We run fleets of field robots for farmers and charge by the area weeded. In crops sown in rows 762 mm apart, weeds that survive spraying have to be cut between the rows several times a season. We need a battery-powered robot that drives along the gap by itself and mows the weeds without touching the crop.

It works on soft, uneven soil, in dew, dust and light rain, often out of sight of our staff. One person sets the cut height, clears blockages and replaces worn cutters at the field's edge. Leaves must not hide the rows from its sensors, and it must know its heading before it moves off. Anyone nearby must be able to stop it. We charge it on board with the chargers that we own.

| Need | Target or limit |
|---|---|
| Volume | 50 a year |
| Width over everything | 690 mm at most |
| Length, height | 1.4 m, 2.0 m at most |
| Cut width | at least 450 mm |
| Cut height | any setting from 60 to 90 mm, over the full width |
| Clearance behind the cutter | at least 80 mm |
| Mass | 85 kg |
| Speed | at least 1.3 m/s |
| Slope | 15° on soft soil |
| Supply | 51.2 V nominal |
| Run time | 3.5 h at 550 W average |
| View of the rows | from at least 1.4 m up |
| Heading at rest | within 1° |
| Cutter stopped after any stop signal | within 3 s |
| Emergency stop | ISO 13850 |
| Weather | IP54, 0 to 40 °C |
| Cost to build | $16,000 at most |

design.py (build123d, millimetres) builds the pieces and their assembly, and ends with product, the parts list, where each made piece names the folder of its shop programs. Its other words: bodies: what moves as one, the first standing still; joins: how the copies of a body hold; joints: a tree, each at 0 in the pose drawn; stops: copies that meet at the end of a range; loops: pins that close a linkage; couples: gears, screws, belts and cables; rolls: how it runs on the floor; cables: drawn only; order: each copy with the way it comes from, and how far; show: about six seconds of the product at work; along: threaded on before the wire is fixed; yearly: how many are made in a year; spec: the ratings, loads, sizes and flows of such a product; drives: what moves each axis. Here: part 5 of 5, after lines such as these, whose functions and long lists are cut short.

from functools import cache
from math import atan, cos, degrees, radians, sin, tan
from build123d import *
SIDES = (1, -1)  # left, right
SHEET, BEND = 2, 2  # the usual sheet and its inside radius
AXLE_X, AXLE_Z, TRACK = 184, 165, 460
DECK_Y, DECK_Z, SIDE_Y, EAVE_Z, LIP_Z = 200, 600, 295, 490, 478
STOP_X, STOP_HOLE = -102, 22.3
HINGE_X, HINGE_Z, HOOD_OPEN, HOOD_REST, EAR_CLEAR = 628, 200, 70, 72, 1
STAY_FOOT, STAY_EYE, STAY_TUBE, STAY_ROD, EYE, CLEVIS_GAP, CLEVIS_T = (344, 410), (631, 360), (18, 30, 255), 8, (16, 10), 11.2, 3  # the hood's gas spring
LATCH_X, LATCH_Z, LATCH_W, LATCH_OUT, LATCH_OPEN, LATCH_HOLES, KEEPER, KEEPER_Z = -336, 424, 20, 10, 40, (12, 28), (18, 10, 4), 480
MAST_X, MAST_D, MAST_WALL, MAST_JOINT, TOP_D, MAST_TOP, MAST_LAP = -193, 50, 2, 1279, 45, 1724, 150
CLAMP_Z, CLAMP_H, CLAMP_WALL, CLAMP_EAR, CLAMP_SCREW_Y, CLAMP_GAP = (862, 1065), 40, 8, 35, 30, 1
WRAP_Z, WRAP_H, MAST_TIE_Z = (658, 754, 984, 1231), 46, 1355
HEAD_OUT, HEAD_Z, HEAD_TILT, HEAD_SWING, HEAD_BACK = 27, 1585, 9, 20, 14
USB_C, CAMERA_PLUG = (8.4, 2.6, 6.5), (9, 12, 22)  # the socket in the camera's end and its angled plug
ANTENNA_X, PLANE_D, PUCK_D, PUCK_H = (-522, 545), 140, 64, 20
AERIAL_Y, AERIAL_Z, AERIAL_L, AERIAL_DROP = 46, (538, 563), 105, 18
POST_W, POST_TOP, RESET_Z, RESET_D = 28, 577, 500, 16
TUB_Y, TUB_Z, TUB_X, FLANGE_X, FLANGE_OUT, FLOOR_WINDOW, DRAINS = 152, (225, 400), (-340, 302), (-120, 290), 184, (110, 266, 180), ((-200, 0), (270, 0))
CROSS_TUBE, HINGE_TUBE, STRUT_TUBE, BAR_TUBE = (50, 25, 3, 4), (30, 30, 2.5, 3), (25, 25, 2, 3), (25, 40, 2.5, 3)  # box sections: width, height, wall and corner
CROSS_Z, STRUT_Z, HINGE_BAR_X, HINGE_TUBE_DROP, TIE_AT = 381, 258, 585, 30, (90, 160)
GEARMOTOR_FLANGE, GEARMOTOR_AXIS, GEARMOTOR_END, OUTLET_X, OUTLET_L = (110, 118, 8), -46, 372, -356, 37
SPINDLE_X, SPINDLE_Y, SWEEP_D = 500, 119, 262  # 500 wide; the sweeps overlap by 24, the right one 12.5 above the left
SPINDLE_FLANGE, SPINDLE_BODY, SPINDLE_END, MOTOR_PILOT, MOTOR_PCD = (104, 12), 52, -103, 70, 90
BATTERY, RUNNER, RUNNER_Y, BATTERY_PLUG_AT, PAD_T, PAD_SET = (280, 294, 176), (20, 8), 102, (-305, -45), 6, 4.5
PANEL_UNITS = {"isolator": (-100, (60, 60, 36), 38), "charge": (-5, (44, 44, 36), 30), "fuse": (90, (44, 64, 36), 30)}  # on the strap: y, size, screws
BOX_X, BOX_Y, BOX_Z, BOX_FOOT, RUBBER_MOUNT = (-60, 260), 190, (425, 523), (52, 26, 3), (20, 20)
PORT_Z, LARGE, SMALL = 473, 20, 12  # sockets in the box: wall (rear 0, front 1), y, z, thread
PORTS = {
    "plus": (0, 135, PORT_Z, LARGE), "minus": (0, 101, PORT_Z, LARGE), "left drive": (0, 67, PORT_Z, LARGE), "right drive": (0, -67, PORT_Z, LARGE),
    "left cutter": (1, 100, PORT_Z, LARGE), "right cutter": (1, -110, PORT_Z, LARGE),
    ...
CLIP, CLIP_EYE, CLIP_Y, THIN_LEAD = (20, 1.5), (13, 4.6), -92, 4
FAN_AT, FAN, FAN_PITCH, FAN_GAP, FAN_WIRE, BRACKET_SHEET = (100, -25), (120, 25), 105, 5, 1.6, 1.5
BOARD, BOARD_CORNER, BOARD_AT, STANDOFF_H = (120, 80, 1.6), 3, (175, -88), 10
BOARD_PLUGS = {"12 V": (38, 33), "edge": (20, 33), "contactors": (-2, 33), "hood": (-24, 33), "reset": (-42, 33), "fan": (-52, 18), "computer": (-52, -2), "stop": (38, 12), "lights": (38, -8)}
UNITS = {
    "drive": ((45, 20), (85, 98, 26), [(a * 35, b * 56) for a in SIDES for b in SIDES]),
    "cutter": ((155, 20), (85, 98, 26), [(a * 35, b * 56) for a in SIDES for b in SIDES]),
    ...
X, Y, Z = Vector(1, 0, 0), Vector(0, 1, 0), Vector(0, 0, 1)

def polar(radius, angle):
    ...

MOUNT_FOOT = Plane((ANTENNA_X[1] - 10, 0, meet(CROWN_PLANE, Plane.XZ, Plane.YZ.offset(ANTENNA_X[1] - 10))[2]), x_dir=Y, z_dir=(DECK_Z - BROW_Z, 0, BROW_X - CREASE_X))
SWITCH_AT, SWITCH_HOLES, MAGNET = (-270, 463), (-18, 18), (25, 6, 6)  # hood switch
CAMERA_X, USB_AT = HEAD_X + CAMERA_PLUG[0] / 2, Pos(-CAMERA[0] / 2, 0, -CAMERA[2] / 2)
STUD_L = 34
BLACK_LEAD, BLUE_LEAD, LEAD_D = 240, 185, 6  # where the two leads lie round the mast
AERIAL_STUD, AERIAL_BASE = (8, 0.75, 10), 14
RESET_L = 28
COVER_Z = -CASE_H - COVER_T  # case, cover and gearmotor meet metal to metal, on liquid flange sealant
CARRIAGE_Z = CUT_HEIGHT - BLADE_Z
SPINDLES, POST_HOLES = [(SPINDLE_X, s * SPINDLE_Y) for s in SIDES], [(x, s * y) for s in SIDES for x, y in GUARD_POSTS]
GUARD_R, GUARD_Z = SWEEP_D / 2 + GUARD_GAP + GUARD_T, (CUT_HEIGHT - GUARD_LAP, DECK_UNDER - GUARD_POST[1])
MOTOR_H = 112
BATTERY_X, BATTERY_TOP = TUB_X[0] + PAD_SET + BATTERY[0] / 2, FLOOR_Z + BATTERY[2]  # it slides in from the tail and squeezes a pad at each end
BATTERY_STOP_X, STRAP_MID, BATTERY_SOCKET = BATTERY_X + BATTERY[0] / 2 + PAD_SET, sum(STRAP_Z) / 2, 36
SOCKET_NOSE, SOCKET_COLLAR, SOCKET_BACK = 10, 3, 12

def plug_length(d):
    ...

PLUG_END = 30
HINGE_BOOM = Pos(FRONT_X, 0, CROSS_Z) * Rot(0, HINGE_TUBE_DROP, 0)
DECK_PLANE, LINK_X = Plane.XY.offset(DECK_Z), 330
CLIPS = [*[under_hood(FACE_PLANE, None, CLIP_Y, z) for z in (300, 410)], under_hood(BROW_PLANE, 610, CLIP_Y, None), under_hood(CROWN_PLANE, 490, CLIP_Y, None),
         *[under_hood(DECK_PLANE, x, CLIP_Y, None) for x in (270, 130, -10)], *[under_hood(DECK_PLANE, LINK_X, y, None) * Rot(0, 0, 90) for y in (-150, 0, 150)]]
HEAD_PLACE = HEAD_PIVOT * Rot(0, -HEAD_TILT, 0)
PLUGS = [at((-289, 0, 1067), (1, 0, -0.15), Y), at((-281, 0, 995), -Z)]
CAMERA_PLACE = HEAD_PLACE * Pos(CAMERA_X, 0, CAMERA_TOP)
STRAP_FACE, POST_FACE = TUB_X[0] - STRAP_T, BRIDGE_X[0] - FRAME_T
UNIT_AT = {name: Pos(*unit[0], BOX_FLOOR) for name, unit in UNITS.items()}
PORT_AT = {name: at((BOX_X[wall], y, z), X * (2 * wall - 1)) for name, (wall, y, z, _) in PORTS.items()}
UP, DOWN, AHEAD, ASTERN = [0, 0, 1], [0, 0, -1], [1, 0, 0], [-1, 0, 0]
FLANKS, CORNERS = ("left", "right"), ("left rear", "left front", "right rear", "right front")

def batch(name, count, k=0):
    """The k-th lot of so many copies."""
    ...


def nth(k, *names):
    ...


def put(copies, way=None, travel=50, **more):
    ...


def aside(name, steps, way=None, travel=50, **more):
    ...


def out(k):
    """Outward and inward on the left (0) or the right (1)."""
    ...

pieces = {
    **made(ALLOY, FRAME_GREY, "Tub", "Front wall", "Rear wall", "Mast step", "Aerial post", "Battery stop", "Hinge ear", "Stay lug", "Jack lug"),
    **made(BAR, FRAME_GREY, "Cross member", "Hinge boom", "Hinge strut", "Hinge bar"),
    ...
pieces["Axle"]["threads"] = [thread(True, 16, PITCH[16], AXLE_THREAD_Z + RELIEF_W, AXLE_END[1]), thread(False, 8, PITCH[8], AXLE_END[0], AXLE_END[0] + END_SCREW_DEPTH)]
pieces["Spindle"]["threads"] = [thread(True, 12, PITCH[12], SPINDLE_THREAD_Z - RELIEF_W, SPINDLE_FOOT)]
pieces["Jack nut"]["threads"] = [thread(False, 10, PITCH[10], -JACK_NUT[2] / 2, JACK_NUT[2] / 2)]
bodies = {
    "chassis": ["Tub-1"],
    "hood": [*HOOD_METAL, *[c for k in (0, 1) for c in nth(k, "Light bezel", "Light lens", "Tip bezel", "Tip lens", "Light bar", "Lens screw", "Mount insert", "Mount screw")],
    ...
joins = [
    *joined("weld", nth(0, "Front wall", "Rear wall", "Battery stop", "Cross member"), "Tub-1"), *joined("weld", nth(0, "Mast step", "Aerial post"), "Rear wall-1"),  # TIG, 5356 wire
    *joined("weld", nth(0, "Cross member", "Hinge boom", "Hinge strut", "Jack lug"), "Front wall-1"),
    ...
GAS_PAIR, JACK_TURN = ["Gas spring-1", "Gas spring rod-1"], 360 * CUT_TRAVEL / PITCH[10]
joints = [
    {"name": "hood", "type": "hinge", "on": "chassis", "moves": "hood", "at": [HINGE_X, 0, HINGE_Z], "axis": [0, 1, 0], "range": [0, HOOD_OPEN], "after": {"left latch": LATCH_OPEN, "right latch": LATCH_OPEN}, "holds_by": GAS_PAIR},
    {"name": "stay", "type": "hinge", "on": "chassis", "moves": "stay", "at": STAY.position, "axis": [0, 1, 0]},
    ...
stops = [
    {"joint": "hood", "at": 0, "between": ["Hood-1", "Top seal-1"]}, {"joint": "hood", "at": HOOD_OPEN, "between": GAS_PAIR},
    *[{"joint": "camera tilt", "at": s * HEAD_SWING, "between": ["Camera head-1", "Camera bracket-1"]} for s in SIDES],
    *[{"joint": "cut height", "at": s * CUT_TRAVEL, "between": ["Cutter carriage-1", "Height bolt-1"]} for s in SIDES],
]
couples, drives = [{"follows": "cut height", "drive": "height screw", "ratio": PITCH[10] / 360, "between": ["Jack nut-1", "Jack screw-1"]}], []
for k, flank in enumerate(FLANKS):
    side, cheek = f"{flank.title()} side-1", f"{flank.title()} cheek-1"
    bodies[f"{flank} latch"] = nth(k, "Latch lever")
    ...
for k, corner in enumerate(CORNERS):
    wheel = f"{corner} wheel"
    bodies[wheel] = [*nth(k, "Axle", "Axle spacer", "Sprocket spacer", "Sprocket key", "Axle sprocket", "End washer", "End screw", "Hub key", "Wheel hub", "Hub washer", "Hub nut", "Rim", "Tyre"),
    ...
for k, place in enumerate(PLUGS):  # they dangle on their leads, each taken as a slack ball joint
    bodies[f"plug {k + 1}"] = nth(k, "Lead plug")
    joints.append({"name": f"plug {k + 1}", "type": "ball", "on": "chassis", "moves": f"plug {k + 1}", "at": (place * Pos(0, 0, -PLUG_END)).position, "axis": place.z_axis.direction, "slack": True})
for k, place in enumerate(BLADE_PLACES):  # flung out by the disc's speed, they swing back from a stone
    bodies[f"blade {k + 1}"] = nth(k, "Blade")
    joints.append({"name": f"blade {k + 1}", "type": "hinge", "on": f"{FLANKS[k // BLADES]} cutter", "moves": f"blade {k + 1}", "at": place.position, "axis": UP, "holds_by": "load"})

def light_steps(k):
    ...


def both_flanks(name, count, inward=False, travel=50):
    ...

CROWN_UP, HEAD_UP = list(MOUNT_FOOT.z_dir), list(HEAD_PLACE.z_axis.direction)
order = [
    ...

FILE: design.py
    *aside("hood", [
        put("Hood-1"), put("Nose top-1", AHEAD), put("Left cheek-1", [1, 1, 0]), put("Right cheek-1", [1, -1, 0]), put("Hinge bracket-1", ASTERN), put(batch("Stay rib", 2), ASTERN), *both_flanks("Latch keeper", 1),
        *[put(nth(k, "Cable clip"), list(place.z_axis.direction), 30) for k, place in enumerate(CLIPS)],
        *light_steps(0), *light_steps(1), put("Hood magnet-1", out(0)[1], 20), put("Grommet-1", CROWN_UP), put(["Stop switch-1", "Stop button-1"], UP, 60), put("Stop switch nut-1", DOWN, 60),
        *aside("front antenna", [put("Antenna mount-1"), put(batch("Mount insert", 2), [-v for v in CROWN_UP]), put("Ground plane-2", UP), put("Antenna-2", UP), put("Antenna nut-2", DOWN, 70)], UP),
        put(batch("Mount screw", 2), [-v for v in CROWN_UP]), *both_flanks("Hinge sleeve", 1, inward=True)], path=[[0, 0, 300], [1100, 0, 0]]),
    *[put(nth(k, name), path=[[0, way * SIDES[k], 0], [0, 0, -70], [120, 0, 0]]) for name, way in (("Hinge bolt", -40), ("Hinge washer", 20), ("Hinge nut", 20)) for k in (0, 1)],
    put("Stay pin-2", path=[[0, -40, 0], [0, 0, -230], [120, 0, 0]]), put("Stay clip-2", path=[[0, 0, 15], [0, 30, 0], [0, 0, -245], [120, 0, 0]]),  # fitted with the hood open; the ways are given for it shut
    *[put(nth(k, "Latch base", "Latch lever"), out(k)[0]) for k in (0, 1)], *both_flanks("Latch screw", 2, inward=True),
    put("Upper mast-1", UP, 160), put(batch("Lap bolt", 2), out(1)[0], 70), put(batch("Lap nut", 2), out(0)[0]), put("Mast cap-1", UP),
    *aside("pole", [
        put("Camera pole-1"), put(["Lower saddle-1", "Upper saddle-1"], ASTERN), put(batch("Clamp insert", 4), ASTERN), put(batch("Pole screw", 2), ASTERN), put("Camera bracket-1", AHEAD), put(batch("Bracket screw", 2), AHEAD),
        *aside("camera", [put("Camera head-1"), *aside("plugged camera", [put("Depth camera-1"), put("Camera plug-1", list(-HEAD_PLACE.x_axis.direction))], [-v for v in HEAD_UP]),
                          put("Thumb screw-1", HEAD_UP)], AHEAD), *both_flanks("Tilt washer", 1), put("Tilt screw-1", out(1)[0]), put("Tilt nut-1", out(0)[0])], AHEAD, 100),
    put(batch("Clamp cap", 2), ASTERN), put(batch("Clamp screw", 4), ASTERN), put(batch("Cable wrap", 4), in_place="wound"), put("Mast tie-1", in_place="tied"), put(batch("Lead plug", 2), ASTERN),
]


def lead(d, finish, *points, start=None, end=None):
    """A cable through points (x, y, z); a body's name puts the points after it on that body."""
    body, stations = "chassis", []
    for point in points:
        if isinstance(point, str):
            body = point
        else:
            stations.append((body, Vector(point)))
    spots = [p for _, p in stations]
    legs = [b - a for a, b in zip(spots, spots[1:])]
    ways = [Vector(start or legs[0]), *[a / a.dot(a) + b / b.dot(b) for a, b in zip(legs, legs[1:])], Vector(end or legs[-1])]
    return {"d": d, "finish": finish, "through": [[body, list(p), list(way.normalized())] for (body, p), way in zip(stations, ways)]}


def at_plug(name, arriving=False):
    """The last of a lead, straight out of its plug on the box."""
    end = SOCKET_COLLAR + plug_length(PORTS[name][3])
    points = [tuple((PORT_AT[name] * Pos(0, 0, end + z)).position) for z in (0, 2)]
    return points[::-1] if arriving else points


def on_plug(k, end):
    """From one end of a plug, outward."""
    return [tuple((PLUGS[k] * Pos(0, 0, end * z)).position) for z in (PLUG_END, PLUG_END + 3)]


def on_unit(name, u, v):
    (x, y), (_, _, height), _ = UNITS[name]
    return x + u, y + v, UNIT_AT[name].position.Z + height


def jumper(d, finish, a, b, drop):
    """Up from one terminal, across so far under the box's rim, and down onto another."""
    z = BOX_Z[1] - drop
    way = Vector(b[0] - a[0], b[1] - a[1]).normalized()
    bend = min(5 * d, Vector(b[0] - a[0], b[1] - a[1]).length / 2 - 1)
    over = [Vector(a[0], a[1], z) + way * bend, Vector(b[0], b[1], z) - way * bend]
    return {"d": d, "finish": finish, "through": [["chassis", list(p), list(w)] for p, w in ((a, Z), (over[0], way), (over[1], way), (b, -Z))]}


def pigtail(d, finish, name, b, drop):
    """From the back of a socket, across so far under the box's rim, and down onto a terminal."""
    a, z = (PORT_AT[name] * Pos(0, 0, -SOCKET_BACK)).position, BOX_Z[1] - drop
    way = Vector(b[0] - a.X, b[1] - a.Y).normalized()
    over = Vector(b[0], b[1], z) - way * min(z - b[2], 3.5 * d)
    return {"d": d, "finish": finish, "through": [["chassis", list(p), list(w)] for p, w in ((a, -PORT_AT[name].z_axis.direction), (over, way), (b, -Z))]}


def on_board(name):
    u, v = BOARD_PLUGS[name]
    return BOARD_AT[0] + u, BOARD_AT[1] + v, BOX_Z[0] + STANDOFF_H + BOARD[2]


def by_mast(angle, z, off=0):
    u, v = polar(MAST_D / 2 + LEAD_D / 2 + 0.3 + off, angle)
    return MAST_X + u, v, z


def down_the_mast(angle):
    """From the third wrap to the first, standing off where it passes the lower clamp."""
    wraps = [[by_mast(angle, z + dz) for dz in (WRAP_H, WRAP_H - 1, 1, 0)] for z in WRAP_Z[2::-1]]
    return [*wraps[0], by_mast(angle, CLAMP_Z[0] + CLAMP_H + 5, 11), by_mast(angle, CLAMP_Z[0] - 5, 11), *wraps[1], *wraps[2]]


def in_clips(clips, lane=0):
    """Through some of the hood's clips, in one of three lanes."""
    return [tuple((CLIPS[k] * Pos(x, lane * (THIN_LEAD + 0.2), CLIP[1] + CLIP_EYE[1] / 2)).position) for k in clips for x in (-4, 4)]


def to_the_hood(name, lane):
    """From the box, down the boom under its ties, and along the hinge's axis, where a lead only twists; then up inside the nose."""
    y, off = PORTS[name][1], lane * (THIN_LEAD + 0.2)
    boom = [tuple((HINGE_BOOM * Pos(x + dx, -HINGE_TUBE[0] / 2 - THIN_LEAD / 2 - 0.3, off)).position) for x in TIE_AT for dx in (-8, 8)]
    return [*at_plug(name), (326, 0.8 * y - 2, 454), (348 + off, 0.3 * y - 16, 390), *boom, (535, -22, 266 + off), (592, -26, 256 + off), (620 + off, -31, 240), (HINGE_X + off, -36, 216), (HINGE_X + off, -54, HINGE_Z), (HINGE_X + off, -58, HINGE_Z),
            "hood", (HINGE_X + off, -72, HINGE_Z), (HINGE_X + off, -76, HINGE_Z), (634 + off, CLIP_Y + off - 4, 218), (642, CLIP_Y + off, 255), *in_clips(range(3), lane)]


def on_strap(name, dy, way=1, off=0):
    """On top of a unit on the battery's strap, or under it."""
    y, (_, tall, depth), _ = PANEL_UNITS[name]
    return STRAP_FACE - depth + 10, y + dy, STRAP_MID + way * (tall / 2 + off)


def on_battery(angle):
    u, v = polar(8, angle)
    return BATTERY_PLUG_AT[0] + u, BATTERY_PLUG_AT[1] + v, BATTERY_TOP + plug_length(BATTERY_SOCKET)


# Supply rails
#   51.2 V (58.4 full), 45 A at rated load: battery, isolator, 63 A fuse, contactors A and B in series, fuse block, all in 10 mm2.
#   A 40 A way feeds the drive controller and a 30 A way the cutter controller, each by two single cores of 6 mm2.
#   12 V, 10 A: converter, fed from ahead of the contactors through a 5 A way of the fuse block; computer, safety board, contactor coils, fan and lights.
#   5 V: computer's USB for camera and receiver; the safety board's own regulator.
# Loads
#   Gearmotors: drive controller channels 1 and 2; one lead each with phases (31 A peak), Hall sensors and brake.
#   Cutter motors: cutter controller channels 1 and 2; one lead each with phases (25 A peak) and Hall sensors.
#   Stop button, hood switch and safety edge: two contacts each, one in the coil of each self-holding relay of the safety board; each relay feeds one contactor.
#   Reset button: safety board, through both contactors' mirror contacts, so that nothing restarts by itself or with a welded contact.
#   With a contactor open the cutter motors are shorted, which stops the discs within 2 s; the drive motors coast on their brakes, which give 0.45 g at most.
#   The drive controller ramps at 0.3 g, or at 0.15 g with the nose more than 5 degrees down, and gives more than rated torque only to turn; the robot tips at 0.54 g. The computer stops on excess tilt or a lost radio link.
#   Fan and lights: safety board. Camera and receiver: computer, USB. Antennas: receiver, coaxial. Aerials: computer, coaxial. Controllers: computer, CAN. The blue lead is the computer's service port.
#   The leads of 8 and the pairs of 6 on the 51.2 V rail are single cores; every other lead has its return in it. Lugs and plugs on the units aren't drawn
BLACK, RED, BLUE, GREY = "black rubber", "red rubber", "#2a55b8 rubber", "grey rubber"
MOTOR_TOP, OUTLET_Y = CARRIAGE_Z + SPINDLE_FLANGE[1] + MOTOR_H + 8, TUB_Y + COVER_Z + GEARMOTOR_AXIS + OUTLET_L
OVER_THE_BRIDGE = ([(-150, 80, 488), (-215, 135, 490)], [(-180, -74, PORT_Z), (-240, -125, 478)])
cables = [
    lead(8, BLACK, on_battery(240), (-339, -82, 482), on_strap("isolator", -12, off=88), on_strap("isolator", -12), start=UP),
    lead(8, BLACK, on_strap("isolator", 12, -1), (-369, -50, 256), (-369, 42, 255), on_strap("fuse", -10, -1), start=DOWN, end=UP),
    lead(8, BLACK, on_strap("fuse", 10), on_strap("fuse", 10, off=50), (-320, 122, 468), (-220, 135, PORT_Z), *at_plug("plus", True)),
    lead(8, BLACK, on_battery(0), (-295, -8, 478), (-288, 60, 478), (-245, 101, PORT_Z), *at_plug("minus", True), start=UP),
    lead(7, BLACK, on_battery(120), (-339, -21, 476), on_strap("charge", 0, off=96), on_strap("charge", 0), start=UP),
    *[lead(9, GREY, *at_plug(f"{flank} drive"), *OVER_THE_BRIDGE[k], (-295, s * 188, 462), (-356, s * 204, 398), (-368, s * 202, 312), (-370, s * 175, 245), (-364, s * 135, 182), (OUTLET_X, s * OUTLET_Y, AXLE_Z), end=out(k)[1])
      for k, (flank, s) in enumerate(zip(FLANKS, SIDES))],
    *[lead(8, GREY, *at_plug(f"{flank} cutter"), (u - 90, (PORTS[f"{flank} cutter"][1] + v) / 2, 470), (u - 20, v, 440), "carriage", (u, v, MOTOR_TOP + 40), (u, v, MOTOR_TOP)) for flank, (u, v) in zip(FLANKS, SPINDLES)],
    lead(THIN_LEAD, BLACK, *at_plug("edge"), (360, 152, 452), (450, 172, 380), "carriage", (545, 158, 265), (570, 144, 200), (578, 130, 150), (606, 112, 122), (SPINDLE_X + GUARD_R, 108, GUARD_Z[1] + 6), end=AHEAD),
    lead(THIN_LEAD, BLACK, *to_the_hood("stop", 1), *in_clips([3], 1), (376, CLIP_Y + 4, 591), *in_clips(range(4, 7), 1), (-50, -66, 588), (-62, -16, 574), (STOP_X + 10, 0, 570), end=ASTERN),
    lead(THIN_LEAD, BLACK, *to_the_hood("lights", 0), *in_clips([3]), (430, -125, 570), (390, -200, 552), (350, -239, 545)),
    lead(THIN_LEAD, BLACK, "hood", (LINK_X, -239, 545), (LINK_X, -205, 572), *in_clips([7]), (LINK_X, CLIP_Y, 586), *in_clips([8, 9]), (LINK_X, 205, 572), (LINK_X, 239, 545)),
    lead(THIN_LEAD, BLACK, *to_the_hood("front antenna", -1), (588, -96, 507), (556, -76, 501), (540, -25, 503), *[tuple(MOUNT_FOOT.from_local_coords((0, 0, z))) for z in (-18, -5, 3)], (ANTENNA_X[1], 0, DECK_Z + SHEET - STUD_L)),
    lead(THIN_LEAD, GREY, (SWITCH_AT[0], SIDE_Y - 11, SWITCH_AT[1]), (-255, 248, 470), (-195, 180, 504), (-145, 90, 506), (-118, 46, 484), *at_plug("hood", True), start=out(0)[1]),
    lead(3, GREY, (POST_FACE + RESET_L, AERIAL_Y, RESET_Z), (-190, 47, 497), (-138, 21, 480), *at_plug("reset", True), start=AHEAD),
    *[lead(3, BLACK, (POST_FACE + AERIAL_STUD[2], AERIAL_Y, z), (-188, AERIAL_Y + 2, z - 2), (-146, PORTS[name][1] + 36, z - 24), (-120, PORTS[name][1] + 6, 488), *at_plug(name, True), start=AHEAD) for name, z in zip(("Wi-Fi", "cellular"), AERIAL_Z)],
    lead(THIN_LEAD, BLACK, *at_plug("fan"), (-108, -45, 430), (-91, -45, 413), (-50, -45, 412), (-12, -45, 392), (FAN_AT[0] - FAN[0] / 2, -45, 384), end=AHEAD),
    lead(5, RED, (ANTENNA_X[0], 0, DECK_Z + SHEET - STUD_L), (-495, -4, 549), (-440, -24, 572), (-400, -28, 597), (-360, -15, 608), (-300, -12, 610), (-262, -20, 614), (-243, -30, 594), (-236, -54, 545), (-195, -108, 508),
         (-140, -142, 482), *at_plug("rear antenna", True), start=DOWN),
    lead(LEAD_D, BLACK, "camera", tuple((CAMERA_PLACE * USB_AT * Pos(-CAMERA_PLUG[0] / 2, 0, 5 - CAMERA_PLUG[2])).position), "chassis", (-112, 24, 1542), (-150, 36, 1538), (-180, 34, 1540), (-232, 22, 1522), (-262, 6, 1465), (-246, 0, 1410),
         *[(MAST_X - (TOP_D + LEAD_D) / 2 - 0.3, 0, MAST_TIE_Z + dz) for dz in (8, 4, -4, -8)], (-262, 0, 1285), (-345, 0, 1205), (-366, 0, 1140), (-350, 0, 1088), "plug 1", *on_plug(0, -1)[::-1], start=[-v for v in HEAD_UP]),
    lead(LEAD_D, BLACK, "plug 1", *on_plug(0, 1), "chassis", *down_the_mast(BLACK_LEAD), (-219, -27, 610), (-222, -32, 560), (-195, -78, 512), (-135, -119, 481), *at_plug("camera", True)),
    lead(LEAD_D, BLUE, "plug 2", *on_plug(1, -1), "chassis", (-251, 12, 1053), *down_the_mast(BLUE_LEAD), (-222, 22, 618), (-222, 29, 590), (-226, 28, 545), (-241, 2, 508), (-212, -52, 492), (-135, -95, 486),
         *at_plug("service", True), start=UP),

    lead(8, RED, tuple((PORT_AT["plus"] * Pos(0, 0, -SOCKET_BACK)).position), (*on_unit("contactor A", -UNITS["contactor A"][1][0] / 2, 0)[:2], PORT_Z)),
    jumper(8, RED, on_unit("contactor A", 8, 0), on_unit("contactor B", -10, 0), 10),
    jumper(8, RED, on_unit("contactor B", 4, 0), on_unit("fuses", -14, 6), 10),
    pigtail(8, BLACK, "minus", on_unit("fuses", -22, -23), 36),
    jumper(4, RED, on_unit("contactor A", -8, 16), on_unit("fuses", -14, 21), 14),
    jumper(4, BLACK, on_unit("fuses", 18, 18), on_unit("converter", 0, 18), 44),
    jumper(6, RED, on_unit("fuses", -4, -6), on_unit("drive", 24, 44), 14), jumper(6, BLACK, on_unit("fuses", -8, -22), on_unit("drive", 36, 28), 24),
    jumper(6, RED, on_unit("fuses", 16, -8), on_unit("cutter", 22, 36), 40), jumper(6, BLACK, on_unit("fuses", 6, -22), on_unit("cutter", 4, 36), 40),
    *[pigtail(9, GREY, f"{flank} drive", on_unit("drive", -10, s * 28), 38) for flank, s in zip(FLANKS, SIDES)],
    *[pigtail(8, GREY, f"{flank} cutter", on_unit("cutter", 20, s * 16), 40) for flank, s in zip(FLANKS, SIDES)],
    jumper(4, BLACK, on_unit("converter", 14, -16), on_board("12 V"), 14),
    jumper(4, BLACK, on_unit("converter", -22, 2), on_unit("computer", 38, 44), 6),
    jumper(4, GREY, on_board("contactors"), on_unit("contactor B", 0, -16), 20), jumper(3, GREY, on_unit("contactor B", -12, -14), on_unit("contactor A", 12, -14), 24),
    jumper(3, GREY, on_board("computer"), on_unit("computer", 38, 4), 24),
    jumper(3, GREY, on_unit("computer", 20, 44), on_unit("drive", 20, -40), 24),
    jumper(3, GREY, on_unit("drive", 34, -16), on_unit("cutter", -30, -16), 55),
    jumper(3, GREY, on_unit("computer", 38, -44), on_unit("receiver", -20, -10), 24),
    *[pigtail(THIN_LEAD, BLACK, name, on_board(name), drop) for name, drop in (("stop", 54), ("lights", 58), ("edge", 26), ("hood", 28), ("reset", 14), ("fan", 30))],
    *[pigtail(d, finish, name, on_unit("computer", u, v), 20) for name, d, finish, u, v in (("Wi-Fi", 3, BLACK, 4, 46), ("cellular", 3, BLACK, -24, 46), ("service", 5, BLUE, 10, 15), ("camera", 5, BLACK, 10, -9))],
    pigtail(THIN_LEAD, BLACK, "front antenna", on_unit("receiver", 20, 0), 26),
    lead(THIN_LEAD, BLACK, tuple((PORT_AT["rear antenna"] * Pos(0, 0, -SOCKET_BACK)).position), (10, -146, 498), (140, -145, 492), on_unit("receiver", 0, 10), start=AHEAD, end=DOWN),
]
product = {
    "name": "Inter-row weed-cutting robot",
    "yearly": 50,
    "pieces": pieces,
    "bodies": bodies,
    "joins": joins,
    "joints": joints,
    "stops": stops,
    "loops": [{"between": ["stay rod", "hood"], "at": [STAY_EYE[0], 0, STAY_EYE[1]], "axis": [0, 1, 0]}],
    "couples": couples,
    "drives": drives,
    "rolls": {"along": AHEAD, "wheels": [[f"{corner} wheel", f"Tyre-{k + 1}"] for k, corner in enumerate(CORNERS)], "driven_by": "left rear wheel"},  # all four are driven
    "cables": cables,
    "order": order,
    "show": [
        {"light": True, "move": {"left cutter": 720, "right cutter": 720}, "seconds": 1},
        {"move": {"left drive": 360, "right drive": 360, "left cutter": 3600, "right cutter": 3600}, "seconds": 2.5, "steady": True},
        {"move": {"left latch": LATCH_OPEN, "right latch": LATCH_OPEN}, "seconds": 0.5},
        {"move": {"hood": HOOD_OPEN}, "seconds": 1.2},
        {"move": {"height screw": JACK_TURN / 2, "camera tilt": HEAD_SWING}, "seconds": 1.5},
    ],
    "spec": {"grams": 85000, "volts": 51.2, "watts": 550, "run_hours": 3.5, "ip": 54},
}
